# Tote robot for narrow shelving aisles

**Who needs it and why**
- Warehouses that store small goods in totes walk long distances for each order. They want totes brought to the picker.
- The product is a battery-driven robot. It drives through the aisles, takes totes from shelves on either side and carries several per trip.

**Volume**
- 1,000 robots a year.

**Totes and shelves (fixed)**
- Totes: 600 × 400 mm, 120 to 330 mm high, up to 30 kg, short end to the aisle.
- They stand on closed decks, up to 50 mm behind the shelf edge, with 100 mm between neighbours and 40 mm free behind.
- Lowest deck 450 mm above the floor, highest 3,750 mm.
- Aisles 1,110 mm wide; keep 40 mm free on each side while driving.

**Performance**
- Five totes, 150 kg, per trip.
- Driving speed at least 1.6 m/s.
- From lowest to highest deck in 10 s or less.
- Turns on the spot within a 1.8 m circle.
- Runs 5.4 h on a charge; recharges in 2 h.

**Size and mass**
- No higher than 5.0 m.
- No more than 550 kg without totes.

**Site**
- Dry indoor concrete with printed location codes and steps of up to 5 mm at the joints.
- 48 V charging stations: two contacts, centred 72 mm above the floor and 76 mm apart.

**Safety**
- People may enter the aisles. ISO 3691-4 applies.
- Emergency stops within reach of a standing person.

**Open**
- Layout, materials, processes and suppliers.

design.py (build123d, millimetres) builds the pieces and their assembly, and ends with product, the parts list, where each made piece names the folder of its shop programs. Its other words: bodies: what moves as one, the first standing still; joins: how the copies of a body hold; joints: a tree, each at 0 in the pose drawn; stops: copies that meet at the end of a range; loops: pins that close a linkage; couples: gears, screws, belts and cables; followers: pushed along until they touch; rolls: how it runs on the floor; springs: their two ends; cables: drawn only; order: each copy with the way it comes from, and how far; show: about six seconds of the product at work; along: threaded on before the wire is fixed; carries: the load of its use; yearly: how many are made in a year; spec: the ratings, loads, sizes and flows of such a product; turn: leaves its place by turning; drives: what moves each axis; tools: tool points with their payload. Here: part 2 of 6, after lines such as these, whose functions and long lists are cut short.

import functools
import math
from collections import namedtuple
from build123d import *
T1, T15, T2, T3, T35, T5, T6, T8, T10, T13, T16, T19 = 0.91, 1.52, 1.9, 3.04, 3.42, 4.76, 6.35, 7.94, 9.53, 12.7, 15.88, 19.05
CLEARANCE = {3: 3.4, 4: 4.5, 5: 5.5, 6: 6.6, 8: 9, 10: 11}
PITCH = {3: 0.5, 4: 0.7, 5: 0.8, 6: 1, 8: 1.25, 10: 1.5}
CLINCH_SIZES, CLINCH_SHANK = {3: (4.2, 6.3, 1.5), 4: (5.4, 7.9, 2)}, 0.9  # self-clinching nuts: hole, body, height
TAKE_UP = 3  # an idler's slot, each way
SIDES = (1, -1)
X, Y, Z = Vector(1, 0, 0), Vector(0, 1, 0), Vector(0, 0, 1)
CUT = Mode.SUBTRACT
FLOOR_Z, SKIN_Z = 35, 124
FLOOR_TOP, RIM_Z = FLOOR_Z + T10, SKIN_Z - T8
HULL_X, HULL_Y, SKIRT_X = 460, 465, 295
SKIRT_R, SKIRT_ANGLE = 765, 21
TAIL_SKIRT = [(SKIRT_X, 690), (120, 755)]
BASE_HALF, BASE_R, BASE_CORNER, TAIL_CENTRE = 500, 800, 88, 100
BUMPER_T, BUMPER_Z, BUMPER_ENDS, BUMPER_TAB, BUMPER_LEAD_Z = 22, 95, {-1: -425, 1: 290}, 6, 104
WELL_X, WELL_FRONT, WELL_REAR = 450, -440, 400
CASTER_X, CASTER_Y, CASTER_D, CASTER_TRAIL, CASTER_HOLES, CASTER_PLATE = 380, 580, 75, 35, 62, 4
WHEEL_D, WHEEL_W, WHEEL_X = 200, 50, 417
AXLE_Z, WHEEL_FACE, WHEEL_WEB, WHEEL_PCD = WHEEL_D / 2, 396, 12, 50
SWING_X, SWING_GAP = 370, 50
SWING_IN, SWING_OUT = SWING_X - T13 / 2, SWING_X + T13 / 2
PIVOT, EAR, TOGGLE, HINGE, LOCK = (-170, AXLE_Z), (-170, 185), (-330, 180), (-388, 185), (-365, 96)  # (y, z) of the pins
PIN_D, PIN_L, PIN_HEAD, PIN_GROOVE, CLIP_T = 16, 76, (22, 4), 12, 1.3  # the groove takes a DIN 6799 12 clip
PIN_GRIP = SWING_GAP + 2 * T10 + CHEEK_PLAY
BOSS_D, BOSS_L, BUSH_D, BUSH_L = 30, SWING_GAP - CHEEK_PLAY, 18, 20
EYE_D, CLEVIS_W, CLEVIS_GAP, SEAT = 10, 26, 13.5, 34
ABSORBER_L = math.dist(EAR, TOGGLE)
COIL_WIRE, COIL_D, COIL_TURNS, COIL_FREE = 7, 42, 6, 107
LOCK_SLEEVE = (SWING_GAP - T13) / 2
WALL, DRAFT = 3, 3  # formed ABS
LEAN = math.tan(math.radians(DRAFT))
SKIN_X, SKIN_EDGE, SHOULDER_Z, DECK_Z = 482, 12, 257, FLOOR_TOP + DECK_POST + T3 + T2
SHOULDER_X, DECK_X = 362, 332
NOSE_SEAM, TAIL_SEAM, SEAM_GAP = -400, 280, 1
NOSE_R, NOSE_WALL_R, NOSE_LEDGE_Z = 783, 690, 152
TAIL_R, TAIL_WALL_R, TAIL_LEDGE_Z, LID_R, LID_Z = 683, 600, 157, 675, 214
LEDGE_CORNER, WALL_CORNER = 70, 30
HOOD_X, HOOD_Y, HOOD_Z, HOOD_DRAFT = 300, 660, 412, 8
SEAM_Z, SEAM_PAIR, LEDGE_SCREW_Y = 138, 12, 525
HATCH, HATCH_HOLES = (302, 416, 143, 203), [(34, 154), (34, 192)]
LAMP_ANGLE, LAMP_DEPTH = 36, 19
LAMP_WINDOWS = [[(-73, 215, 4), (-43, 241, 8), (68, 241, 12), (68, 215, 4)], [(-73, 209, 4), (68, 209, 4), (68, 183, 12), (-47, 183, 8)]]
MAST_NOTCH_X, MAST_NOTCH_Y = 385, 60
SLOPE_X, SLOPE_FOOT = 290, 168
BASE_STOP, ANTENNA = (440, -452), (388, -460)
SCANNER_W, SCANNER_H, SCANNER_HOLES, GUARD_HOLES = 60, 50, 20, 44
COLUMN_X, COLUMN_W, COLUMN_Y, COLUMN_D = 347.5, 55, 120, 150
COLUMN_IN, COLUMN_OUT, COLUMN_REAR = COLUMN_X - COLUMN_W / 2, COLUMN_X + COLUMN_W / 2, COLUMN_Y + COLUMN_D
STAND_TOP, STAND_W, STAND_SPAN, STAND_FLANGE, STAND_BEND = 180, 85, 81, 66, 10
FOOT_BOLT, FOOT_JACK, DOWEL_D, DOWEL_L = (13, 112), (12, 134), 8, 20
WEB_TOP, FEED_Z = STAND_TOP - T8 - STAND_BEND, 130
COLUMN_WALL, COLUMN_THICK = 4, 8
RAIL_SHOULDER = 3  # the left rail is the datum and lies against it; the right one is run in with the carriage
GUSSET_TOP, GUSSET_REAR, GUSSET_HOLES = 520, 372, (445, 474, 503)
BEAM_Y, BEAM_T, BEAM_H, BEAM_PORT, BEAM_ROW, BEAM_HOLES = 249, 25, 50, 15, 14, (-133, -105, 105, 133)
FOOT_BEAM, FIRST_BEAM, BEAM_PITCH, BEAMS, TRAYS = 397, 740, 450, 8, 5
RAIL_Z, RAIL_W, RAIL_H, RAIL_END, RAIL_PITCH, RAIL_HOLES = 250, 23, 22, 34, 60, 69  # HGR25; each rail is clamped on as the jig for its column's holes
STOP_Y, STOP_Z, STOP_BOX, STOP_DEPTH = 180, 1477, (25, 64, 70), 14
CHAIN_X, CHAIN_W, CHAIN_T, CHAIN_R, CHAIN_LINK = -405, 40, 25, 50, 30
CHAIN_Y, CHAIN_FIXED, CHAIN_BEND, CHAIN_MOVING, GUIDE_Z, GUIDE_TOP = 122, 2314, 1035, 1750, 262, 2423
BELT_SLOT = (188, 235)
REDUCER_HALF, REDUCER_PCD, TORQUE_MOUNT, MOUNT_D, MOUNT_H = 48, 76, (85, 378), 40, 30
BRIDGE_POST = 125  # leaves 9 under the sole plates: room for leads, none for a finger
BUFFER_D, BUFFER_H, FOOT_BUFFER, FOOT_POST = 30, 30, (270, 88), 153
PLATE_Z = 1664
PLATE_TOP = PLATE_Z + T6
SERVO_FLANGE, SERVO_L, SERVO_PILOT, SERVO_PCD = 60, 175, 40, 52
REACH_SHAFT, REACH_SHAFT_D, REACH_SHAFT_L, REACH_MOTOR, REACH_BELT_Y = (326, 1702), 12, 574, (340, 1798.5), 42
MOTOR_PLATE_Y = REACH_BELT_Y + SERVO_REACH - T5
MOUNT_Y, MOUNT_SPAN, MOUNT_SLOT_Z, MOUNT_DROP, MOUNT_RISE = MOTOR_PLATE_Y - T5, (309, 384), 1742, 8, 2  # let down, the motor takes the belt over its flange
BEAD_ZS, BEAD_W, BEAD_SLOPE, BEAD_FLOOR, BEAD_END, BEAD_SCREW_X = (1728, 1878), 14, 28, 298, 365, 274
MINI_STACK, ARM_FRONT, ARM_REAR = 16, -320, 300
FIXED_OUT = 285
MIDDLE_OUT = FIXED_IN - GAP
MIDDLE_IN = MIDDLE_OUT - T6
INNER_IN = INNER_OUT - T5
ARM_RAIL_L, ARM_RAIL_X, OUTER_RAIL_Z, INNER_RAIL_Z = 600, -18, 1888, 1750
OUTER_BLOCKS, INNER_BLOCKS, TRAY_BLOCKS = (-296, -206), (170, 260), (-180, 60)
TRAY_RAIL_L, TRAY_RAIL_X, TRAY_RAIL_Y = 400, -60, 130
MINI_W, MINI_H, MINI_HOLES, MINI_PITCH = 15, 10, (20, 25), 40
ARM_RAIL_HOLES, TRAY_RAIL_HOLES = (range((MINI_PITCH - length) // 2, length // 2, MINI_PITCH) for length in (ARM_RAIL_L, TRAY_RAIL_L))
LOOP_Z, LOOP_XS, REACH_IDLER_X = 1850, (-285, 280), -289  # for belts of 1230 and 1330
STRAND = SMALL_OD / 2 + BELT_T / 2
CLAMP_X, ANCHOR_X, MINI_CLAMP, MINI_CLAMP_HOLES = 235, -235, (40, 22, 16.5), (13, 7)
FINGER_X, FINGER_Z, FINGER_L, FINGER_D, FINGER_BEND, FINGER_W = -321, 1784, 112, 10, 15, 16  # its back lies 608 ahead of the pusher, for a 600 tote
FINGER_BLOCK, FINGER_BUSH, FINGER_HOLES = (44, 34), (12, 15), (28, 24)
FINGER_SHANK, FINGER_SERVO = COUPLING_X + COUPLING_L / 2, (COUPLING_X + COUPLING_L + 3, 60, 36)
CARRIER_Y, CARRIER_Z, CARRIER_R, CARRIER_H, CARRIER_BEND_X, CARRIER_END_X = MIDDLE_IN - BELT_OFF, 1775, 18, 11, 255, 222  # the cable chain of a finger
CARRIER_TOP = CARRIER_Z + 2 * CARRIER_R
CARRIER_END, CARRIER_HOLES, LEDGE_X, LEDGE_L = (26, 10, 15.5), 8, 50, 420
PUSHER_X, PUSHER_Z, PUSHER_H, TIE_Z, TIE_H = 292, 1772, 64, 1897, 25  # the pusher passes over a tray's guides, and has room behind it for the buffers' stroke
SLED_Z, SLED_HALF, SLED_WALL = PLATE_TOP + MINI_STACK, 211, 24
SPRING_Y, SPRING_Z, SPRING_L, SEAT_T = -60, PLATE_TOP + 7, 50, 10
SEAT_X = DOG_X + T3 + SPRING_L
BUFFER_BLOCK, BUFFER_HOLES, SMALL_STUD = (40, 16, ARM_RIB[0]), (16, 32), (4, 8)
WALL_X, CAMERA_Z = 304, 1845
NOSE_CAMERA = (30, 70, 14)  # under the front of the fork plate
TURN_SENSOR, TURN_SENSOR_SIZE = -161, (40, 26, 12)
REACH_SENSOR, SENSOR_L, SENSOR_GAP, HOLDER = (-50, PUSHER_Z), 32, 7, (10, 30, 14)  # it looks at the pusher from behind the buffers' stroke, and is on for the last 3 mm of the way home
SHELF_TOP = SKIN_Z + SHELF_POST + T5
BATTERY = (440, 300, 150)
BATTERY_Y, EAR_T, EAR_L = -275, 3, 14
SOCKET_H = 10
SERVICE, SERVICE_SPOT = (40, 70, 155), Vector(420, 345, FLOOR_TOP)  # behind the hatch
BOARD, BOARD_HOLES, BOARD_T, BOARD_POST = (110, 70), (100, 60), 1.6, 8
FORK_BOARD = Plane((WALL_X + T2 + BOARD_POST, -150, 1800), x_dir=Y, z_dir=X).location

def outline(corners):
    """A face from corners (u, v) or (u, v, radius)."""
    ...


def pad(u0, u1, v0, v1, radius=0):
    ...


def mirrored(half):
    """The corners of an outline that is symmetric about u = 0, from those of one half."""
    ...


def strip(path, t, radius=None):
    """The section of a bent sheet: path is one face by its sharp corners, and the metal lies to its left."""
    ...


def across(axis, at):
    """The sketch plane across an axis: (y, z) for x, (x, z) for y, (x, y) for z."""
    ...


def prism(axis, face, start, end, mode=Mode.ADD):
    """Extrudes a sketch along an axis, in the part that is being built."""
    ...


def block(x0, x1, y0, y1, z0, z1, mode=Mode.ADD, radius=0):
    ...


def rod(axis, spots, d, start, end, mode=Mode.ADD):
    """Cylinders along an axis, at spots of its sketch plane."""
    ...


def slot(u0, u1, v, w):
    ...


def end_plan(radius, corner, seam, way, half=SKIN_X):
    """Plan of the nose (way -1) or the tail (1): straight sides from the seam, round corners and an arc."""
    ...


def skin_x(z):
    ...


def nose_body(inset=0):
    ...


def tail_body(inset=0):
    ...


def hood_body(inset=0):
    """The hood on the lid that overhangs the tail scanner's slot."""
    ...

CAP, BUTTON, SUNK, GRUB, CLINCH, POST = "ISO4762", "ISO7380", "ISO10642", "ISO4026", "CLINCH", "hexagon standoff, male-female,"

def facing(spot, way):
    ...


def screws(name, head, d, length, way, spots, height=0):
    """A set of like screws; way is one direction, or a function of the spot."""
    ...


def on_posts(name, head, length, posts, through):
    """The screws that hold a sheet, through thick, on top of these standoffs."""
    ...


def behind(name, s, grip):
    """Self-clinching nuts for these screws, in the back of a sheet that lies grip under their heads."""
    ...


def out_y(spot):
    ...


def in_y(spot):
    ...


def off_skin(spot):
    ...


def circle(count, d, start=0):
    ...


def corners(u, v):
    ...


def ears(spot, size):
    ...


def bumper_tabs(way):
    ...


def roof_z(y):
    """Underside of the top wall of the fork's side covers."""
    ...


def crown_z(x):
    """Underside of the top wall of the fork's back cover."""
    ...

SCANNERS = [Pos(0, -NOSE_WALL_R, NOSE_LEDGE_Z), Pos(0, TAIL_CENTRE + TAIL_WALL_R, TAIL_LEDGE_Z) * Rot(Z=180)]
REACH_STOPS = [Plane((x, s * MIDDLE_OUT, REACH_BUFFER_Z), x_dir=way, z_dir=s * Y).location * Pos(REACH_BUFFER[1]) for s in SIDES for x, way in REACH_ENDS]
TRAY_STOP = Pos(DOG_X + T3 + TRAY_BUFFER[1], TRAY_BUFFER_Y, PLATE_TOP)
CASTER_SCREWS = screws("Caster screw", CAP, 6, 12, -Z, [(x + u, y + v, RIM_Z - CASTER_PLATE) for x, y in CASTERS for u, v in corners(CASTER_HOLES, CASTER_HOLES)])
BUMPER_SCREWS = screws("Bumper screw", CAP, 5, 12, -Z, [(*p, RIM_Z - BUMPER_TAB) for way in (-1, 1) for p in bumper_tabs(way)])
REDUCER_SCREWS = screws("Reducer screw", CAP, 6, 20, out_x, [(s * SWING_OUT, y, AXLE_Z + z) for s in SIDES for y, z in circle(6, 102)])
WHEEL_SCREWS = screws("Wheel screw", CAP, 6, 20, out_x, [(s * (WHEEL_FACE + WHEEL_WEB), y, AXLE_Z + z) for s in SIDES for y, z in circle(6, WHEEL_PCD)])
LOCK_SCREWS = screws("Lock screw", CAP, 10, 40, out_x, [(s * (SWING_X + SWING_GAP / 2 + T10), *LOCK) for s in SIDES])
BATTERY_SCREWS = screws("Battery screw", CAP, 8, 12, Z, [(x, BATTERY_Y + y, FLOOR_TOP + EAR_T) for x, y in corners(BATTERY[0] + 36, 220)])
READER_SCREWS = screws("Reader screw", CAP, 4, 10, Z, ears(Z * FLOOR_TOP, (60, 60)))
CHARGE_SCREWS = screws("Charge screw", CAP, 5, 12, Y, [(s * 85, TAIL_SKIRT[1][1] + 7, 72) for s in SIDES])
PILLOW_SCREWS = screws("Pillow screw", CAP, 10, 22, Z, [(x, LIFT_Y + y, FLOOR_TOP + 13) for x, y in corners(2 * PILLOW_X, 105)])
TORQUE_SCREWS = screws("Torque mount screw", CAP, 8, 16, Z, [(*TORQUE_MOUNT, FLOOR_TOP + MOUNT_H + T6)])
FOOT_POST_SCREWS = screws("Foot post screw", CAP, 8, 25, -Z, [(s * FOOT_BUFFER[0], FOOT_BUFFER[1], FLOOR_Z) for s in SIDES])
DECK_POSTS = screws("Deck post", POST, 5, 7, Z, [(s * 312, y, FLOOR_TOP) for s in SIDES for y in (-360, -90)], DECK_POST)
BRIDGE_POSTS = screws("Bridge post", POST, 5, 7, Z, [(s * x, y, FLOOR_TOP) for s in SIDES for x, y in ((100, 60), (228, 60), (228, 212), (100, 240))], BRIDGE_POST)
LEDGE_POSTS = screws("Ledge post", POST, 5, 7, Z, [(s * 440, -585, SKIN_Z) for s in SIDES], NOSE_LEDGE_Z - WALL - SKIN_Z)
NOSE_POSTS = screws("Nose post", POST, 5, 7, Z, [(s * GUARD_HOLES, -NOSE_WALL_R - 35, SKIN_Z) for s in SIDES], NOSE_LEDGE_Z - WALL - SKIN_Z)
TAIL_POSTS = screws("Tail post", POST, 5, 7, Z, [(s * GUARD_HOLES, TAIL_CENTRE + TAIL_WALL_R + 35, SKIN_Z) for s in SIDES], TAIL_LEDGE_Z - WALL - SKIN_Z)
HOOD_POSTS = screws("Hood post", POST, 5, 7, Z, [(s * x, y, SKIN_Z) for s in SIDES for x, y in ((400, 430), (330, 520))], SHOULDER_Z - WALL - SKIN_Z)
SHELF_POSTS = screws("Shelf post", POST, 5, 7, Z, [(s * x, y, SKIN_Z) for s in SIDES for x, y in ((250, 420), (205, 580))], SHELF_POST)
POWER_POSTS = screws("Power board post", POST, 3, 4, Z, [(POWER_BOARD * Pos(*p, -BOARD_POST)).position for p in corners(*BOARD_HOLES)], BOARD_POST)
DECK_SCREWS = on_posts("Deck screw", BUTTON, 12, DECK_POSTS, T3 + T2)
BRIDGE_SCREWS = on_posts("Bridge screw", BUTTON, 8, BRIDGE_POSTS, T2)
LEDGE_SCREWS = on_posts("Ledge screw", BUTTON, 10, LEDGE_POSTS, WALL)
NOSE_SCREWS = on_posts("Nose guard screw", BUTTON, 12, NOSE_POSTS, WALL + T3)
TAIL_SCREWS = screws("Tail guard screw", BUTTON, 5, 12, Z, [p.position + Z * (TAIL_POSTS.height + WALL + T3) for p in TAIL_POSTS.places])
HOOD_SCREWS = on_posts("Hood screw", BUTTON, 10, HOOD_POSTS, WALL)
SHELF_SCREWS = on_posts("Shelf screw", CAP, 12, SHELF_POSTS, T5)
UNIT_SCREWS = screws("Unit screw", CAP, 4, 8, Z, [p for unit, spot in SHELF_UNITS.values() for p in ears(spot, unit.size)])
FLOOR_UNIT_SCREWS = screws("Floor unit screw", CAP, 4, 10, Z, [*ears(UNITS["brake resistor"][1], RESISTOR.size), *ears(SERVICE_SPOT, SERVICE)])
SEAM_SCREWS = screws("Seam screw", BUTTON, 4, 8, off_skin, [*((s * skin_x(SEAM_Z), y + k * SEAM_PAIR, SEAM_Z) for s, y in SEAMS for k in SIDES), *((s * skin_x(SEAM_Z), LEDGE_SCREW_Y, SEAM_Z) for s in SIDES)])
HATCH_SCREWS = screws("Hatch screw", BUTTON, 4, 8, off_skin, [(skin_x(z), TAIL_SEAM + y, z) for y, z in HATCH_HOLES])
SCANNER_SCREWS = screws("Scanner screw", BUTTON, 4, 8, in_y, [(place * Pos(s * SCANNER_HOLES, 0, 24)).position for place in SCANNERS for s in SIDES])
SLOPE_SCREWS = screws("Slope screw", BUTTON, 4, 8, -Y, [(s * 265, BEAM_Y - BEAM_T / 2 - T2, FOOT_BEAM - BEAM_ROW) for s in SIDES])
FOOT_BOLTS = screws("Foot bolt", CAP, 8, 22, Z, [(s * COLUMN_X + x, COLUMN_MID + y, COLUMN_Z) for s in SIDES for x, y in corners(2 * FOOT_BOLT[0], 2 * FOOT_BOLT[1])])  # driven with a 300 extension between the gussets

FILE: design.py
REACH_MOTOR_SCREWS = screws("Reach motor screw", BUTTON, 5, 12, -Y, [(REACH_MOTOR[0] + x, MOTOR_PLATE_Y, REACH_MOTOR[1] + z) for x, z in circle(4, SERVO_PCD, 45)])
MOTOR_PLATE_SCREWS = screws("Motor plate screw", CAP, 5, 10, Y, [(x, MOTOR_PLATE_Y + T5, MOUNT_SLOT_Z) for x in (320, 346, 372)])
MOUNT_SCREWS = screws("Motor mount screw", BUTTON, 5, 12, -Z, [(x, 99, PLATE_Z) for x in (348, 372)])
GUARD_SCREWS = screws("Belt guard screw", BUTTON, 4, 6, -Z, [(x, s * 84, PLATE_Z - T15) for s in SIDES for x in (235, 290)])
ARM_SCREWS = screws("Arm screw", BUTTON, 5, 10, Z, [(x, s * 232, PLATE_TOP + T5) for s in SIDES for x in (-290, -110, 70, 250)])
WALL_SCREWS = screws("Wall screw", BUTTON, 4, 8, Z, [(WALL_X + 11, s * y, PLATE_TOP + T2) for s in SIDES for y in (150, 215)])
SEAT_SCREWS = screws("Seat screw", CAP, 4, 20, Z, [(SEAT_X + SEAT_T / 2, SPRING_Y + k * 12, PLATE_TOP + 14) for k in SIDES])
TRAY_STOP_SCREWS = screws("Tray stop screw", BUTTON, 4, 16, -Z, [(TRAY_STOP * Pos(x, 0, -T6)).position for x in BUFFER_HOLES])
REACH_STOP_SCREWS = screws("Reach stop screw", SUNK, 4, 16, in_y, [(p * Pos(x, 0, -T6)).position for p in REACH_STOPS for x in BUFFER_HOLES])  # flush, under the loop belt's idlers
CAMERA_SCREWS = screws("Camera screw", BUTTON, 3, 6, -X, [(WALL_X, k * 22, CAMERA_Z) for k in SIDES])
NOSE_CAMERA_SCREWS = screws("Nose camera screw", BUTTON, 3, 12, Z, [(ARM_FRONT + NOSE_CAMERA[0] / 2, k * 28, PLATE_TOP) for k in SIDES])
TURN_SENSOR_SCREWS = screws("Turn sensor screw", CAP, 3, 16, -Z, [(TURN_SENSOR + 8, k * 8, PLATE_Z - TURN_SENSOR_SIZE[2]) for k in SIDES])
HOLDER_SCREWS = screws("Holder screw", BUTTON, 3, 8, -X, [(WALL_X, REACH_SENSOR[0] + k * 11, REACH_SENSOR[1]) for k in SIDES])
FORK_POSTS = screws("Fork board post", POST, 3, 4, X, [(FORK_BOARD * Pos(*p, -BOARD_POST)).position for p in corners(*BOARD_HOLES)], BOARD_POST)
POST_NUTS = behind("Board post nut", FORK_POSTS, T2)
FORK_BOARD_SCREWS = on_posts("Fork board screw", BUTTON, 6, FORK_POSTS, BOARD_T)
BEAD_POSTS = screws("Bead post", POST, 4, 4, out_y, [(BEAD_SCREW_X, s * FIXED_OUT, z) for s in SIDES for z in BEAD_ZS], BEAD_FLOOR - WALL - FIXED_OUT)
BEAD_SCREWS = on_posts("Bead screw", BUTTON, 10, BEAD_POSTS, WALL + T1)
ROOF_SCREWS = screws("Roof screw", BUTTON, 4, 8, lambda p: Z + out_y(p) * LEAN, [(x, s * 256, roof_z(256) + WALL) for s in SIDES for x in (-280, 0)])
BACK_SCREWS = screws("Back cover screw", BUTTON, 4, 8, Z + X * LEAN, [(WALL_X + 18, y, crown_z(WALL_X + 18) + WALL + 0.1) for y in (-100, 0, 100)])  # the formed wall runs 0.1 thick
BACK_NUTS = behind("Back cover nut", BACK_SCREWS, WALL + 0.1 + T2)
TRAY_RAIL_SCREWS = screws("Tray rail screw", CAP, 3, 10, Z, [(TRAY_RAIL_X + x, s * TRAY_RAIL_Y, PLATE_TOP + 5.5) for s in SIDES for x in TRAY_RAIL_HOLES])
SLED_SCREWS = screws("Fork tray screw", SUNK, 3, 6, Z, [(x + k * MINI_HOLES[0] / 2, s * TRAY_RAIL_Y + k * MINI_HOLES[1] / 2, SLED_Z + T3) for s in SIDES for x in TRAY_BLOCKS for k in SIDES])
OUTER_RAIL_SCREWS = screws("Outer rail screw", CAP, 3, 10, out_y, [(ARM_RAIL_X + x, s * (MIDDLE_OUT + 5.5), OUTER_RAIL_Z) for s in SIDES for x in ARM_RAIL_HOLES])
INNER_RAIL_SCREWS = screws("Inner rail screw", CAP, 3, 10, in_y, [(ARM_RAIL_X + x, s * (MIDDLE_IN - 5.5), INNER_RAIL_Z) for s in SIDES for x in ARM_RAIL_HOLES])
OUTER_BLOCK_SCREWS = screws("Outer block screw", BUTTON, 3, 12, out_y, [(x + u, s * FIXED_OUT, OUTER_RAIL_Z + v) for s in SIDES for x in OUTER_BLOCKS for u, v in corners(*MINI_HOLES)])
INNER_BLOCK_SCREWS = screws("Inner block screw", BUTTON, 3, 12, in_y, [(x + u, s * INNER_IN, INNER_RAIL_Z + v) for s in SIDES for x in INNER_BLOCKS for u, v in corners(*MINI_HOLES)])
REACH_IDLER_SCREWS = screws("Reach idler screw", BUTTON, 6, 16, out_y, [(REACH_IDLER_X, s * FIXED_OUT, REACH_SHAFT[1]) for s in SIDES])
LOOP_IDLER_SCREWS = screws("Loop idler screw", BUTTON, 6, 16, out_y, [(x, s * MIDDLE_OUT, LOOP_Z) for s in SIDES for x in LOOP_XS])
CLAMP_HOLES = corners(2 * MINI_CLAMP_HOLES[0], 2 * MINI_CLAMP_HOLES[1])
MIDDLE_CLAMP_SCREWS = screws("Middle clamp screw", BUTTON, 3, 12, in_y, [(CLAMP_X + u, s * MIDDLE_IN, REACH_SHAFT[1] + STRAND + v) for s in SIDES for u, v in CLAMP_HOLES[::3]])
INNER_CLAMP_SCREWS = screws("Inner clamp screw", BUTTON, 3, 12, in_y, [(CLAMP_X + u, s * INNER_IN, LOOP_Z + STRAND + v) for s in SIDES for u, v in CLAMP_HOLES[::3]])
ANCHOR_HOLES = [*((u, LOOP_Z - STRAND + v) for u, v in CLAMP_HOLES[::3]), *((k * CARRIER_HOLES, CARRIER_TOP) for k in SIDES)]
ANCHOR_SCREWS = screws("Anchor screw", CAP, 3, 35, out_y, [(ANCHOR_X + s * u, s * FIXED_OUT, z) for s in SIDES for u, z in ANCHOR_HOLES])
CARRIER_SCREWS = screws("Carrier screw", BUTTON, 3, 12, in_y, [(CARRIER_END_X + k * CARRIER_HOLES, s * INNER_IN, CARRIER_Z) for s in SIDES for k in SIDES])
CARRIER_LEDGE_SCREWS = screws("Carrier ledge screw", BUTTON, 3, 6, in_y, [(LEDGE_X + k * 180, s * (MIDDLE_IN - T15), CARRIER_Z + 14) for s in SIDES for k in (-1, 0, 1)])
TIE_SCREWS = screws("Tie screw", BUTTON, 4, 8, in_y, [(PUSHER_X - x, s * (MIDDLE_IN - T3), TIE_Z) for s in SIDES for x in (11, 29)])
PUSHER_SCREWS = screws("Pusher screw", BUTTON, 4, 8, in_y, [(PUSHER_X - 10, s * (INNER_IN - T3), PUSHER_Z + k * 22) for s in SIDES for k in SIDES])
SERVO_SCREWS = screws("Servo screw", BUTTON, 3, 12, in_y, [(FINGER_X + FINGER_SERVO[0] + x, s * INNER_IN, FINGER_Z + z) for s in SIDES for x, z in ((12, 12), (48, -12))])
FINGER_SCREWS = screws("Finger screw", BUTTON, 4, 12, in_y, [(FINGER_X + FINGER_BEND + FINGER_BLOCK[0] / 2 + u, s * INNER_IN, FINGER_Z + v) for s in SIDES for u, v in corners(*FINGER_HOLES)])


def bore(places, d, start, end):
    add([p * Pos(Z=-end) * Solid.make_cylinder(d / 2, end - start) for p in places], mode=CUT)


def clear(*sets, frame=Location()):
    """Clearance holes for these screws; frame is where the piece stands."""
    for s in sets:
        bore([frame.inverse() * p for p in s.places], CLEARANCE[s.d], -0.5, s.length)


def countersink(s):
    """Clearance holes for sunk screws, whose heads lie flush."""
    clear(s)
    rim, r = 1.12 * s.d, CLEARANCE[s.d] / 2
    add([p * Pos(Z=r - rim) * Solid.make_cone(r, rim, rim - r) for p in s.places], mode=CUT)


def tap(*sets, past=6, frame=Location()):
    """Threads through a wall, plain at the major diameter."""
    for s in sets:
        bore([frame.inverse() * p for p in s.places], s.d, 0, s.length + past)


def clinch(*sets, frame=Location()):
    """Holes for self-clinching nuts."""
    for s in sets:
        bore([frame.inverse() * p for p in s.places], CLINCH_SIZES[s.d][0], -0.5, T3 + 0.5)


def take_up(x, v, w, play=TAKE_UP):
    """A slot along x in which a screw or a pilot is shifted to tension a belt."""
    return slot(x - w / 2 - play, x + w / 2 + play, v, w)


def tap_blind(*sets, frame=Location()):
    """Blind threads, two pitches past the tip, in holes drilled two pitches deeper."""
    for s in sets:
        places, pitch = [frame.inverse() * p for p in s.places], PITCH[s.d]
        bore(places, s.d, 0, s.length + 2 * pitch)
        bore(places, round(s.d - pitch + 0.01, 1), 0, s.length + 4 * pitch)


def revolved(profile):
    """Revolves (radius, z) corners about z, in the part that is being built."""
    revolve(Plane.XZ * outline(profile), Axis.Z)


def sleeve(inner, outer, start, end, edge=0.0):
    """Half section of a ring or a rod with chamfered edges."""
    r, big = inner / 2, outer / 2
    outside = [(big - edge, start), (big, start + edge), (big, end - edge), (big - edge, end)] if edge else [(big, start), (big, end)]
    return outside + ([(r + edge, end), (r, end - edge), (r, start + edge), (r + edge, start)] if r and edge else [(r, end), (r, start)])


@functools.cache
def make_screw(head, d, length, height=0):
    with BuildPart() as screw:
        if head == CLINCH:
            hole, body, high = CLINCH_SIZES[d]
            revolved([(d / 2, -length), (hole / 2, -length), (hole / 2, 0), (body / 2, 0), (body / 2, high), (d / 2, high)])
            return screw.part
        rod("z", [(0, 0)], d, -length, 0)
        if head == POST:
            with BuildSketch():
                RegularPolygon({3: 5.5, 4: 7, 5: 8}[d] / 2, 6, major_radius=False)
            extrude(amount=height)
            rod("z", [(0, 0)], d, height - post_depth(d, height), height, CUT)
            return screw.part
        top = {CAP: d, BUTTON: 0.55 * d}.get(head, 0)
        if head == CAP:
            rod("z", [(0, 0)], {3: 5.5, 4: 7, 5: 8.5, 6: 10, 8: 13, 10: 16}[d], 0, top)
        elif head == BUTTON:
            rim = {3: 5.7, 4: 7.6, 5: 9.5, 6: 10.5}[d] / 2
            revolved([(0, 0), (rim, 0), (rim, 0.15 * top), (0.8 * rim, 0.6 * top), (0.45 * rim, top), (0, top)])
        elif head == SUNK:
            revolved([(0, 0), (1.12 * d, 0), (d / 2, -0.62 * d), (0, -0.62 * d)])
        with BuildSketch(Plane.XY.offset(top)):
            RegularPolygon(d * (0.45 if head == CAP else 0.33), 6)
        extrude(amount=-0.4 * d, mode=CUT)
    return screw.part


def make_nut(d, flats, height, collar=0.0):
    with BuildPart() as nut:
        with BuildSketch():
            RegularPolygon(flats / 2, 6, major_radius=False)
        extrude(amount=height)
        rod("z", [(0, 0)], flats - 0.5, 0, height + collar)
        rod("z", [(0, 0)], d, 0, height + collar, CUT)
    return nut.part


def post_depth(d, height):
    return min(2 * d, height - 2)


def fitted(s, frame=Location()):
    return [frame * p * make_screw(s.head, s.d, s.length, s.height) for p in s.places]


# ---------------------------------------------------------------- chassis

def nose_skirt_path():
    apex = -SKIRT_R / math.cos(math.radians(SKIRT_ANGLE))
    return apex + SKIRT_X * math.tan(math.radians(SKIRT_ANGLE)), apex


def base_plan(way, inset, seam):
    centre = TAIL_CENTRE * (way > 0)
    return end_plan(BASE_R - centre - inset, BASE_CORNER - inset, seam, way, BASE_HALF - inset)


def make_chassis_floor():
    knee, apex = nose_skirt_path()
    side = [(SKIRT_X, knee, 2 * T5), (SKIRT_X, -HULL_Y), (HULL_X, -HULL_Y, 2 * T5), (HULL_X, HULL_Y, 2 * T5), (SKIRT_X, HULL_Y), *((*p, 2 * T5) for p in TAIL_SKIRT)]
    with BuildPart() as floor:
        prism("z", outline([(0, apex, SKIRT_R), *mirrored(side)]), FLOOR_Z, FLOOR_TOP)
        for s in SIDES:  # wheel wells
            well = [(345, -66, 8), (386, -66, 5), (386, -92, 8), (448, -92, 8), (448, 92, 8), (386, 92, 8), (386, 66, 5), (345, 66, 8)]
            prism("z", outline([(s * x, y, r) for x, y, r in well]), FLOOR_Z, FLOOR_TOP, CUT)
        rod("z", [(0, 0)], 48, FLOOR_Z, FLOOR_TOP, CUT)  # window of the floor code reader
        rod("z", [TORQUE_MOUNT], TORQUE_SCREWS.d, FLOOR_Z, FLOOR_TOP, CUT)
        tap(BATTERY_SCREWS, READER_SCREWS, PILLOW_SCREWS, FLOOR_UNIT_SCREWS, DECK_POSTS, BRIDGE_POSTS)
        clear(FOOT_POST_SCREWS)
    return floor.part


def make_side_wall():
    with BuildPart() as wall:
        prism("z", strip([(SKIRT_X - T5, -HULL_Y), (HULL_X, -HULL_Y), (HULL_X, HULL_Y), (SKIRT_X - T5, HULL_Y)], T5), FLOOR_TOP, RIM_Z)
        rod("x", [(s * y, LOCK[1]) for s in SIDES for y in (LOCK[0], 310)], 18, HULL_X - T5, HULL_X, CUT)  # for lashing, and for the lock screw's key
        rod("x", [(0, AXLE_Z - WHEEL_PCD / 2)], 14, HULL_X - T5, HULL_X, CUT)  # each wheel screw is turned to this hole
    return wall.part


def make_nose_skirt():
    knee, apex = nose_skirt_path()
    with BuildPart() as skirt:
        prism("z", strip([(-SKIRT_X, -HULL_Y), (-SKIRT_X, knee), (0, apex, SKIRT_R - T5), (SKIRT_X, knee), (SKIRT_X, -HULL_Y)], T5), FLOOR_TOP, RIM_Z)
        rod("y", [(0, BUMPER_LEAD_Z)], 9, -BASE_R, -HULL_Y, CUT)  # bumper's lead
    return skirt.part


def make_tail_skirt():
    with BuildPart() as skirt:
        prism("z", strip(mirrored([(SKIRT_X, HULL_Y), *TAIL_SKIRT]), T5), FLOOR_TOP, RIM_Z)
        rod("y", [(0, 72)], 24, TAIL_SKIRT[1][1] - T5, TAIL_SKIRT[1][1], CUT)  # charging cable
        rod("y", [(0, BUMPER_LEAD_Z)], 9, HULL_Y, BASE_R, CUT)
        tap(CHARGE_SCREWS)
    return skirt.part


def make_chassis_rim():
    with BuildPart() as rim:
        for way in SIDES:
            prism("z", base_plan(way, BUMPER_T, 0), RIM_Z, SKIN_Z)
        prism("z", outline(mirrored([(WELL_X, WELL_FRONT, 15), (WELL_X, WELL_REAR, 15), (130, WELL_REAR, 15), (130, 520, 15)])), RIM_Z, SKIN_Z, CUT)
        tap(CASTER_SCREWS, BUMPER_SCREWS, LEDGE_POSTS, NOSE_POSTS, TAIL_POSTS, HOOD_POSTS, SHELF_POSTS)
    return rim.part


def skin_bracket(width, top, holes):
    """An angle that stands on the rim and leans with the shells."""
    with BuildPart() as bracket:
        prism("y", strip([(WELL_X + 2, SKIN_Z), (skin_x(SKIN_Z) - T3, SKIN_Z), (skin_x(top) - T3, top)], T5), -width / 2, width / 2)
        bore([facing((skin_x(z), y, z), off_skin(X)) for y, z in holes], 4, 0, 9)
    return bracket.part


def make_seam_bracket():
    return skin_bracket(88, 202, [(s * y, z) for s in SIDES for y, z in ((SEAM_PAIR, SEAM_Z), *HATCH_HOLES)])


def make_ledge_bracket():
    return skin_bracket(30, 147, [(0, SEAM_Z)])


def make_drive_cheek():
    with BuildPart() as cheek:
        prism("x", outline([(-415, FLOOR_TOP), (-140, FLOOR_TOP), (-140, 128, 20), (-340, 128, 15), (-362, 208, 15), (-415, 208, 20)]), -T10 / 2, T10 / 2)
        rod("x", [PIVOT, HINGE], PIN_D, -T10, T10, CUT)
        rod("x", [LOCK], CLEARANCE[LOCK_SCREWS.d], -T10, T10, CUT)
    return cheek.part


def make_mast_stand():
    with BuildPart() as stand:
        prism("x", strip([(STAND_SPAN + STAND_FLANGE, STAND_TOP), (STAND_SPAN, STAND_TOP), (STAND_SPAN, FLOOR_TOP)], T8, STAND_BEND), -STAND_W / 2, STAND_W / 2)
        rod("z", [(s * FOOT_BOLT[0], FOOT_BOLT[1]) for s in SIDES], FOOT_BOLTS.d, STAND_TOP - T8, STAND_TOP, CUT)
        rod("z", [(-FOOT_JACK[0], FOOT_JACK[1])], DOWEL_D, STAND_TOP - T8, STAND_TOP, CUT)
    return stand.part


def make_stand_rib():
    """Backs a stand's flange between its bolts"""
    web, top = STAND_SPAN + T8, STAND_TOP - T8
    with BuildPart() as rib:
        prism("x", outline([(web, top - 70), (web + 6, top - 70), (web + 52, top - 6), (web + 52, top), (web + STAND_BEND, top), (web, WEB_TOP)]), -T6 / 2, T6 / 2)
    return rib.part


def make_stand_tie():
    """Carries a stand on to the side wall and the rim, so that the mast's moment bends no flat plate"""
    edge = COLUMN_X + STAND_W / 2
    with BuildPart() as tie:
        prism("y", outline([(edge, FLOOR_TOP), (HULL_X - T5, FLOOR_TOP), (HULL_X - T5, RIM_Z), (WELL_X - 2, RIM_Z), (edge + 12, WEB_TOP, 10), (edge, WEB_TOP)]), -T8 / 2, T8 / 2)
    return tie.part


def make_stand_web():
    """Boxes the two stands of a column"""
    with BuildPart() as web:
        prism("x", pad(-STAND_SPAN, STAND_SPAN, FLOOR_TOP, WEB_TOP), -T6 / 2, T6 / 2)
        prism("x", pad(20, 64, FEED_Z - 14, FEED_Z + 14, 12), -T6, T6, CUT)  # the fork's feeds
    return web.part


def make_dowel():
    with BuildPart() as dowel:
        revolved(sleeve(0, DOWEL_D, 0, DOWEL_L, DOWEL_D / 10))
    return dowel.part


def bumper(way):
    """Rubber sensing edge on an aluminium carrier with four lugs."""
    with BuildPart() as edge:
        prism("z", base_plan(way, 0, BUMPER_ENDS[way]), BUMPER_Z, SKIN_Z)
        fillet([e for z in (0, -1) for e in edge.edges().group_by(Axis.Z)[z] if abs(e.center().Y - BUMPER_ENDS[way]) > 1], 7)
        prism("z", base_plan(way, BUMPER_T, 0), BUMPER_Z, SKIN_Z, CUT)
        rod("z", bumper_tabs(way), 32, RIM_Z - BUMPER_TAB, RIM_Z)
        clear(BUMPER_SCREWS)
    return edge.part


def make_nose_bumper():
    return bumper(-1)


def make_tail_bumper():
    return bumper(1)


def make_caster_plate():
    with BuildPart() as plate:
        block(-40, 40, -40, 40, RIM_Z - CASTER_PLATE, RIM_Z, radius=8)
        rod("z", [(0, 0)], 60, 102, RIM_Z)
        rod("z", [(0, 0)], 20, 92, 102)
        rod("z", corners(CASTER_HOLES, CASTER_HOLES), CLEARANCE[6], 100, RIM_Z, CUT)
    return plate.part


def make_caster_fork():
    with BuildPart() as fork:
        rod("z", [(0, 0)], 62, 90, 102)
        prism("x", outline([(-24, 91), (CASTER_TRAIL - 14, CASTER_D / 2 - 14, 10), (CASTER_TRAIL + 14, CASTER_D / 2 - 14, 12), (CASTER_TRAIL + 14, 60, 10), (26, 91)]), -4, 4)
        rod("x", [(CASTER_TRAIL, CASTER_D / 2)], 12.1, -4, 4, CUT)
        rod("z", [(0, 0)], 20.1, 92, 102, CUT)
    return fork.part


def make_caster_wheel():
    with BuildPart() as wheel:
        half = [(6, 4.2), (CASTER_D / 2, 4.2, 3), (CASTER_D / 2, 26, 5), (25, 26), (23, 23), (8, 23), (8, 25), (0, 25)]
        revolved(half + [(r, -z, *rest) for r, z, *rest in half[::-1]])
    return wheel.part


# ---------------------------------------------------------------- wheel drives

def make_swing_arm():
    with BuildPart() as arm:
        prism("x", outline([(62, 38, 58), (62, 162, 58), (-135, 150, 15), (-153, 202, 14), (-187, 202, 14), (-200, 70, 26), (-80, 70, 20), (-50, 38, 20)]), -T13 / 2, T13 / 2)
        rod("x", [(0, AXLE_Z)], 80.2, -T13, T13, CUT)  # pilot of the reducer
        rod("x", [PIVOT], BOSS_D + 0.2, -T13, T13, CUT)
        rod("x", [EAR], EYE_D, -T13, T13, CUT)
        clear(REDUCER_SCREWS, frame=Pos(SWING_X))
    return arm.part


def make_adjusting_arm():
    """Swung down over centre it locks in the spring's preload, and the lock screw keeps it there."""
    with BuildPart() as arm:
        prism("x", outline([(-416, 213, 24), (-416, 157, 15), (-386, 140, 15), (-386, 76, 18), (-344, 76, 18), (-344, 140, 15), (-313, 170, 10), (-313, 197, 14), (-370, 213, 20)]), -T13 / 2, T13 / 2)
        rod("x", [HINGE], BOSS_D + 0.2, -T13, T13, CUT)
        rod("x", [TOGGLE], EYE_D, -T13, T13, CUT)
        rod("x", [LOCK], LOCK_SCREWS.d, -T13, T13, CUT)
    return arm.part


def make_arm_boss():
    with BuildPart() as boss:
        revolved(sleeve(BUSH_D, BOSS_D, -BOSS_L / 2, BOSS_L / 2, 0.8))
    return boss.part


def make_lock_sleeve():
    return make_ring(10.5, 20, LOCK_SLEEVE)


def make_pivot_pin():
    r, groove, end = PIN_D / 2 - 0.02, PIN_GROOVE / 2, PIN_GRIP + CLIP_T + 0.05
    with BuildPart() as pin:
        revolved([(0, -PIN_HEAD[1]), (PIN_HEAD[0] / 2, -PIN_HEAD[1]), (PIN_HEAD[0] / 2, 0), (r, 0), (r, PIN_GRIP), (groove, PIN_GRIP), (groove, end), (r, end), (r, PIN_L - 1), (r - 1, PIN_L), (0, PIN_L)])
    return pin.part


@functools.cache
def make_ring(inner, outer, length):
    with BuildPart() as ring:
        revolved(sleeve(inner, outer, 0, length))
    return ring.part


@functools.cache
def make_clip(groove, outside, t):
    with BuildPart() as clip:
        rod("z", [(0, 0)], outside, 0, t)
        rod("z", [(0, 0)], groove, 0, t, CUT)
        block(0, outside, -0.4 * groove, 0.4 * groove, 0, t, CUT)
    return clip.part


def make_eye_pin():
    r, grip = EYE_D / 2 - 0.02, CLEVIS_W + 0.2
    with BuildPart() as pin:
        revolved([(0, -3), (7, -3), (7, 0), (r, 0), (r, grip), (4, grip), (4, grip + 1.05), (r, grip + 1.05), (r, grip + 3), (4, grip + 4), (0, grip + 4)])
    return pin.part


def absorber_end():
    """Clevis and spring seat; the absorber lies along z and its pin along x."""
    prism("x", outline([(-11, -11, 10), (11, -11, 10), (11, SEAT - 4), (-11, SEAT - 4)]), -CLEVIS_W / 2, CLEVIS_W / 2)
    block(-CLEVIS_GAP / 2, CLEVIS_GAP / 2, -12, 12, -12, SEAT - 7, CUT)
    rod("x", [(0, 0)], EYE_D, -CLEVIS_W, CLEVIS_W, CUT)
    rod("z", [(0, 0)], COIL_D, SEAT - 4, SEAT)


def make_absorber_body():
    with BuildPart() as body:
        absorber_end()
        rod("z", [(0, 0)], 24, SEAT, ABSORBER_L - SEAT - 3.1)
        rod("z", [(0, 0)], 10.1, SEAT + 10, ABSORBER_L, CUT)
    return body.part


def make_absorber_rod():
    with BuildPart() as ram:
        absorber_end()
        rod("z", [(0, 0)], 10, SEAT, ABSORBER_L - SEAT - 25)
    return ram.part


def make_wheel_spring():
    return make_ring(COIL_D - 2 * COIL_WIRE, COIL_D, ABSORBER_L - 2 * SEAT)


def make_wheel_motor():
    """Planetary reducer with flange output, 80 mm servo motor, brake and encoder."""
    with BuildPart() as motor:
        rod("x", [(0, AXLE_Z)], 80, SWING_IN, SWING_OUT)
        rod("x", [(0, AXLE_Z)], 116, SWING_IN - 10, SWING_IN)
        rod("x", [(0, AXLE_Z)], 88, 285, SWING_IN)
        prism("x", pad(-40, 40, AXLE_Z - 40, AXLE_Z + 40, 10), 125, 285)
        rod("x", [(0, AXLE_Z)], 74, 85, 125)
        block(130, 165, -14, 14, AXLE_Z + 40, AXLE_Z + 54)  # power and encoder sockets
        rod("x", [(0, AXLE_Z)], 63.2, SWING_IN - 6, SWING_OUT, CUT)
        tap(REDUCER_SCREWS, past=3)
    return motor.part


def make_wheel_flange():
    with BuildPart() as flange:
        rod("x", [(0, AXLE_Z)], 63, SWING_IN - 6, WHEEL_FACE)
        rod("x", [(0, AXLE_Z)], 31.5, WHEEL_FACE, WHEEL_FACE + 5)
        tap(WHEEL_SCREWS, past=3)
    return flange.part


def make_drive_wheel():
    a, b, r, web = WHEEL_X - WHEEL_W / 2, WHEEL_X + WHEEL_W / 2, WHEEL_D / 2, WHEEL_FACE + WHEEL_WEB
    with BuildPart() as wheel:
        revolve(Pos(Z=AXLE_Z) * outline([(WHEEL_FACE, 15.8), (WHEEL_FACE, 70), (a, 74), (a, r, 5), (b, r, 5), (b, 76), (web, 70), (web, 15.8)]), Axis((0, 0, AXLE_Z), X))
        clear(WHEEL_SCREWS)
    return wheel.part

# ---------------------------------------------------------------- skin of the base

def lamp_windows(side, play=0.0):
    """The two windows of a corner lamp, on a plane that touches the nose's wall."""
    faces = [outline([(side * u, z, r) for u, z, r in window]) for window in LAMP_WINDOWS]
    return [Rot(Z=side * LAMP_ANGLE) * (across("y", -NOSE_WALL_R) * (Face(f.outer_wire().offset_2d(-play)) if play else f)) for f in faces]


def make_nose_shell():
    with BuildPart() as shell:
        add(nose_body())
        add(nose_body(WALL), mode=CUT)
        block(-BASE_HALF, BASE_HALF, NOSE_SEAM - SEAM_GAP / 2, 0, 0, HOOD_Z, CUT)
        block(-BASE_HALF, BASE_HALF, -BASE_R, 0, 0, SKIN_Z, CUT)
        for s in SIDES:
            extrude(lamp_windows(s), LAMP_DEPTH, dir=Y.rotate(Axis.Z, s * LAMP_ANGLE), mode=CUT)
        rod("z", [BASE_STOP], 22.5, SHOULDER_Z - 5, HOOD_Z, CUT)  # 22 mm command device
        rod("z", [(s * ANTENNA[0], ANTENNA[1]) for s in SIDES], 9, SHOULDER_Z - 5, HOOD_Z, CUT)
        scanner_holes(SCANNERS[0])
        clear(SEAM_SCREWS, LEDGE_SCREWS, NOSE_SCREWS)
    return shell.part


def scanner_holes(place):
    """Room in the wall for the scanner's plug and the heads of its screws."""
    bore([place * facing((0, 0, 24), -Y)], 18, -1, 12)
    bore([place * facing((s * SCANNER_HOLES, 0, 24), -Y) for s in SIDES], 11, -1, 12)


def tail_opening():
    return end_plan(TAIL_WALL_R - 24, WALL_CORNER - 10, 0, 1, SKIN_X - 24)


def make_tail_shell():
    with BuildPart() as shell:
        add(tail_body())
        add(tail_body(WALL), mode=CUT)
        block(-BASE_HALF, BASE_HALF, 0, TAIL_SEAM + SEAM_GAP / 2, 0, HOOD_Z, CUT)
        block(-BASE_HALF, BASE_HALF, 0, BASE_R, 0, SKIN_Z, CUT)
        prism("z", tail_opening(), LID_Z - 5, HOOD_Z, CUT)
        prism("x", pad(*HATCH, 6), SKIN_X - 10, BASE_HALF, CUT)
        scanner_holes(SCANNERS[1])
        clear(SEAM_SCREWS, TAIL_SCREWS)
    return shell.part


def gusset_notch(s):
    return outline([(s * (HOOD_X + 8), TAIL_SEAM - 20), (s * MAST_NOTCH_X, TAIL_SEAM - 20), (s * MAST_NOTCH_X, GUSSET_REAR + 6, 4), (s * (HOOD_X + 8), GUSSET_REAR + 6, 4)])


def make_rear_hood():
    with BuildPart() as hood:
        add(hood_body())
        add(hood_body(WALL), mode=CUT)
        block(-BASE_HALF, BASE_HALF, 0, TAIL_SEAM + SEAM_GAP / 2, 0, HOOD_Z + 1, CUT)
        block(-BASE_HALF, BASE_HALF, 0, BASE_R, 0, LID_Z, CUT)
        for s in SIDES:
            prism("z", gusset_notch(s), LID_Z, HOOD_Z, CUT)
        clear(HOOD_SCREWS)
    return hood.part


def make_hatch():
    y0, y1, z0, z1 = HATCH
    with BuildPart() as hatch:
        face = Plane((SKIN_X, 0, SKIN_Z), x_dir=Y, z_dir=off_skin(X))
        extrude(face * pad(y0 + 1, y1 - 1, z0 + 1 - SKIN_Z, z1 - 1 - SKIN_Z, 5), T3, dir=-face.z_dir)
        clear(HATCH_SCREWS)
    return hatch.part


def side_cover(side):
    seat = DECK_Z - T2
    knee = DECK_X - T2 * (SHOULDER_X - DECK_X) / (SHOULDER_Z - DECK_Z)
    with BuildPart() as cover:
        section = strip([(SKIN_X, SKIN_Z), (skin_x(SHOULDER_Z), SHOULDER_Z), (SHOULDER_X, SHOULDER_Z), (knee, seat), (298, seat)], T3, SKIN_EDGE - WALL)
        prism("y", section, NOSE_SEAM + SEAM_GAP / 2, TAIL_SEAM - SEAM_GAP / 2)
        block(0, MAST_NOTCH_X, MAST_NOTCH_Y, BASE_R, 0, HOOD_Z, CUT)
        clear(SEAM_SCREWS, DECK_SCREWS)
        if side < 0:
            prism("z", slot(COLUMN_X, 16 - CHAIN_X, CHAIN_Y + 38, 28), SHOULDER_Z - 5, HOOD_Z, CUT)  # the cover slides off the fork's cables
            mirror(about=Plane.YZ, mode=Mode.REPLACE)
    return cover.part


def make_left_cover():
    return side_cover(1)


def make_right_cover():
    return side_cover(-1)


def make_deck():
    with BuildPart() as deck:
        prism("z", outline(mirrored([(DECK_X - 8, NOSE_SEAM + SEAM_GAP / 2, 2), (DECK_X - 8, COLUMN_Y - 26, 2), (COLUMN_IN - 8, COLUMN_Y - 26, 2), (COLUMN_IN - 8, SLOPE_FOOT - 4, 2)])), DECK_Z - T2, DECK_Z)
        rod("z", [(s * FOOT_BUFFER[0], FOOT_BUFFER[1]) for s in SIDES], BUFFER_D + 6, DECK_Z - T2, DECK_Z, CUT)
        clear(DECK_SCREWS)
    return deck.part


def make_sloped_cover():
    face, seat = BEAM_Y - BEAM_T / 2 - T2, DECK_Z - T2
    with BuildPart() as cover:
        prism("x", strip([(face, FOOT_BEAM), (face, FOOT_BEAM - 2 * BEAM_ROW), (SLOPE_FOOT, seat), (SLOPE_FOOT - 24, seat)], T2), -SLOPE_X, SLOPE_X)
        clear(SLOPE_SCREWS)
    return cover.part


def lamp(side):
    """Two lens bars on a curved back that is bonded inside the nose."""
    def band(outer, inner):
        return Plane.XZ * outline([(NOSE_WALL_R - (z - SKIN_Z) * LEAN - d, z) for z, d in ((176, outer), (176, inner), (244, inner), (244, outer))])

    with BuildPart() as light:
        revolve(band(0, WALL + 1).rotate(Axis.Z, -70), Axis.Z, 30)
        extrude(lamp_windows(1, 0.4), LAMP_DEPTH, dir=Y.rotate(Axis.Z, LAMP_ANGLE), mode=Mode.INTERSECT)
        revolve(band(WALL + 0.05, 16).rotate(Axis.Z, -56.5), Axis.Z, 9)
        if side < 0:
            mirror(about=Plane.YZ, mode=Mode.REPLACE)
    return light.part


def make_left_lamp():
    return lamp(1)


def make_right_lamp():
    return lamp(-1)


def make_scanner_guard():
    top = SCANNER_H + 2 * T3 + 0.4
    with BuildPart() as guard:
        prism("x", strip([(-50, 0), (0, 0), (0, top), (-68, top)], T3), -38, 38)
        block(-GUARD_HOLES - 10, GUARD_HOLES + 10, -50, -20, 0, T3, radius=6)
        rod("y", [(0, 24)], 18, -T3, 0, CUT)
        clear(NOSE_SCREWS, SCANNER_SCREWS, frame=SCANNERS[0])
    return guard.part


def make_scanner():
    with BuildPart() as scanner:
        block(-SCANNER_W / 2, SCANNER_W / 2, -SCANNER_W - T3, -2 * T3, T3, 16, radius=3)
        block(-SCANNER_W / 2, SCANNER_W / 2, -14, -T3, 2 * T3 + 1, 36)
        with Locations((0, -T3 - SCANNER_W / 2 - 2, 16)):
            Cone(27, 25, SCANNER_H + T3 - 16, align=(Align.CENTER, Align.CENTER, Align.MIN))
        tap(SCANNER_SCREWS, past=2, frame=SCANNERS[0])
    return scanner.part


def make_antenna():
    with BuildPart() as antenna:
        extrude(Rot(Z=90) * slot(-52, 52, 0, 28), 4)
        fillet(antenna.edges().group_by(Axis.Z)[-1], 3)
    return antenna.part


def make_stop_button():
    with BuildPart() as button:
        revolved([(0, -STOP_DEPTH), (11, -STOP_DEPTH), (11, 2), (14, 2), (14, 12), (20, 16), (20, 30, 5), (0, 30)])
    return button.part


def make_cable_bush(hole):
    with BuildPart() as bush:
        revolved([(hole / 2 - 1, -T5), (hole / 2, -T5), (hole / 2, 0), (hole / 2 + 1.5, 0), (hole / 2 + 1.5, 1, 0.5), (hole / 2 - 1, 1, 0.8)])
    return bush.part


def make_charge_block():
    y = TAIL_SKIRT[1][1]
    with BuildPart() as holder:
        prism("y", pad(-100, 100, 52, 92, 5), y, y + 7)
        prism("y", pad(-72, 72, 52, 92, 5), y, y + 24)
        for s in SIDES:  # the two contacts
            prism("y", pad(s * 12, s * 64, 58, 86, 4), y + 24, y + 28)
        clear(CHARGE_SCREWS)
    return holder.part


# ---------------------------------------------------------------- electrics

def housing(size):
    """A case with a fixing ear at each end."""
    w, l, h = size
    block(-w / 2, w / 2, -l / 2, l / 2, 0, h, radius=3)
    block(-w / 2 + 3, w / 2 - 3, -l / 2 - EAR_L, l / 2 + EAR_L, 0, EAR_T, radius=3)
    rod("z", [(p.X, p.Y) for p in ears(Vector(), size)], CLEARANCE[4], 0, EAR_T, CUT)


def make_unit(unit, fins=0):
    w, l, h = unit.size
    with BuildPart() as case:
        housing(unit.size)
        for k in range(fins):
            z = (k + 1) * h / (fins + 1)
            block(w / 2 - 6, w / 2, -l / 2, l / 2, z - 2, z + 2, CUT)
        for x, y, d in unit.sockets.values():  # keyed sockets, and covered studs for the single cores
            rod("z", [(x, y)], d + 3, h, h + SOCKET_H)
    return case.part


def make_service_panel():
    w, _, h = SERVICE
    with BuildPart() as panel:
        housing(SERVICE)
        prism("x", pad(-24, 6, h - 42, h - 18, 3), w / 2, w / 2 + 8)  # charging socket
        rod("x", [(22, h - 30)], 16, w / 2, w / 2 + 6)  # brake release
    return panel.part


def make_battery():
    w, l, h = BATTERY
    with BuildPart() as pack:
        block(-w / 2, w / 2, BATTERY_Y - l / 2, BATTERY_Y + l / 2, FLOOR_TOP, FLOOR_TOP + h, radius=8)
        block(-w / 2 - 32, w / 2 + 32, BATTERY_Y - 130, BATTERY_Y + 130, FLOOR_TOP, FLOOR_TOP + EAR_T, radius=6)
        block(-125, -65, BATTERY_Y + l / 2, BATTERY_Y + l / 2 + 20, 168, 192)  # studs and keyed sockets
        clear(BATTERY_SCREWS)
    return pack.part


def make_code_reader():
    with BuildPart() as reader:
        housing((60, 60, 70))
        rod("z", [(0, 0)], 44, -6, 0)
    return reader.part


def make_shelf():
    with BuildPart() as shelf:
        prism("z", outline(mirrored([(265, 330, 8), (265, 540, 8), (215, 602, 8)])), SHELF_TOP - T5, SHELF_TOP)
        block(-230, 230, 495, 511, 0, SHELF_TOP, CUT, radius=7)  # cable way
        clear(SHELF_SCREWS)
        tap(UNIT_SCREWS, POWER_POSTS)
    return shelf.part


BRIDGES = [Pos(Z=FLOOR_TOP + BRIDGE_POST + T2 / 2) * Rot(Y=90 - 90 * s) for s in SIDES]


def make_cable_bridge():
    """The harness is tied to it, clear of the wheel motor and the lift shaft, which it also guards"""
    with BuildPart() as bridge:
        prism("z", outline([(58, -55, 8), (130, -55, 8), (130, 20, 8), (250, 20, 8), (250, 108, 8), (302, 108, 8), (302, 276, 8), (58, 276, 8)]), -T2 / 2, T2 / 2)
        rod("z", [(x, y) for y, end in ((-40, 130), (35, 240), (150, 240)) for x in range(80, end, 25)], 6, -T2, T2, CUT)
        clear(BRIDGE_SCREWS, frame=BRIDGES[0])
    return bridge.part


def board():
    with BuildPart() as pcb:
        block(-BOARD[0] / 2, BOARD[0] / 2, -BOARD[1] / 2, BOARD[1] / 2, 0, BOARD_T)
        rod("z", corners(*BOARD_HOLES), 3.2, 0, BOARD_T, CUT)
    return pcb.part


def make_power_board():
    return board()


def make_fork_board():
    return board()


# ---------------------------------------------------------------- mast

def column_section(side):
    """Outline and voids of the left (1) or right column, in (x, y): the belt returns in the front void, and its clamped strand runs in the open slot."""
    a, b, w, t, (y0, y1) = COLUMN_IN, COLUMN_OUT, COLUMN_WALL, COLUMN_THICK, BELT_SLOT
    front, rear, rail = COLUMN_Y, COLUMN_REAR, COLUMN_X + RAIL_W / 2
    shoulder = [(rail, front), (rail, front - RAIL_SHOULDER, 0.5), (rail + 5, front - RAIL_SHOULDER, 0.5), (rail + 5, front, 0.5)] if side > 0 else []
    outer = [(a, front, 3), *shoulder, (b, front, 3), (b, rear, 3), (a, rear, 3), (a, y1, 1), (b - t, y1, 1), (b - t, y0, 1), (a, y0, 1)]
    lobe = [(COLUMN_X + 9, front + 16, 1), (COLUMN_X + 9, front + 11, 1), (COLUMN_X - 9, front + 11, 1), (COLUMN_X - 9, front + 16, 1)]
    back = [(COLUMN_X + 9, rear - 15, 1), (COLUMN_X + 9, rear - 5, 1), (COLUMN_X - 9, rear - 5, 1), (COLUMN_X - 9, rear - 15, 1)]
    voids = [[(a + w, front + 16, 1), (a + w, y0 - w, 1), (b - w, y0 - w, 1), (b - w, front + 16, 1), *lobe],
             [(a + t, rear - 15, 0.5), (a + t, y1 + w, 1), (b - t, y1 + w, 1), (b - t, rear - 15, 0.5), *back]]
    outer, *voids = ([(side * x, *rest) for x, *rest in loop] for loop in (outer, *voids))
    return outer, voids
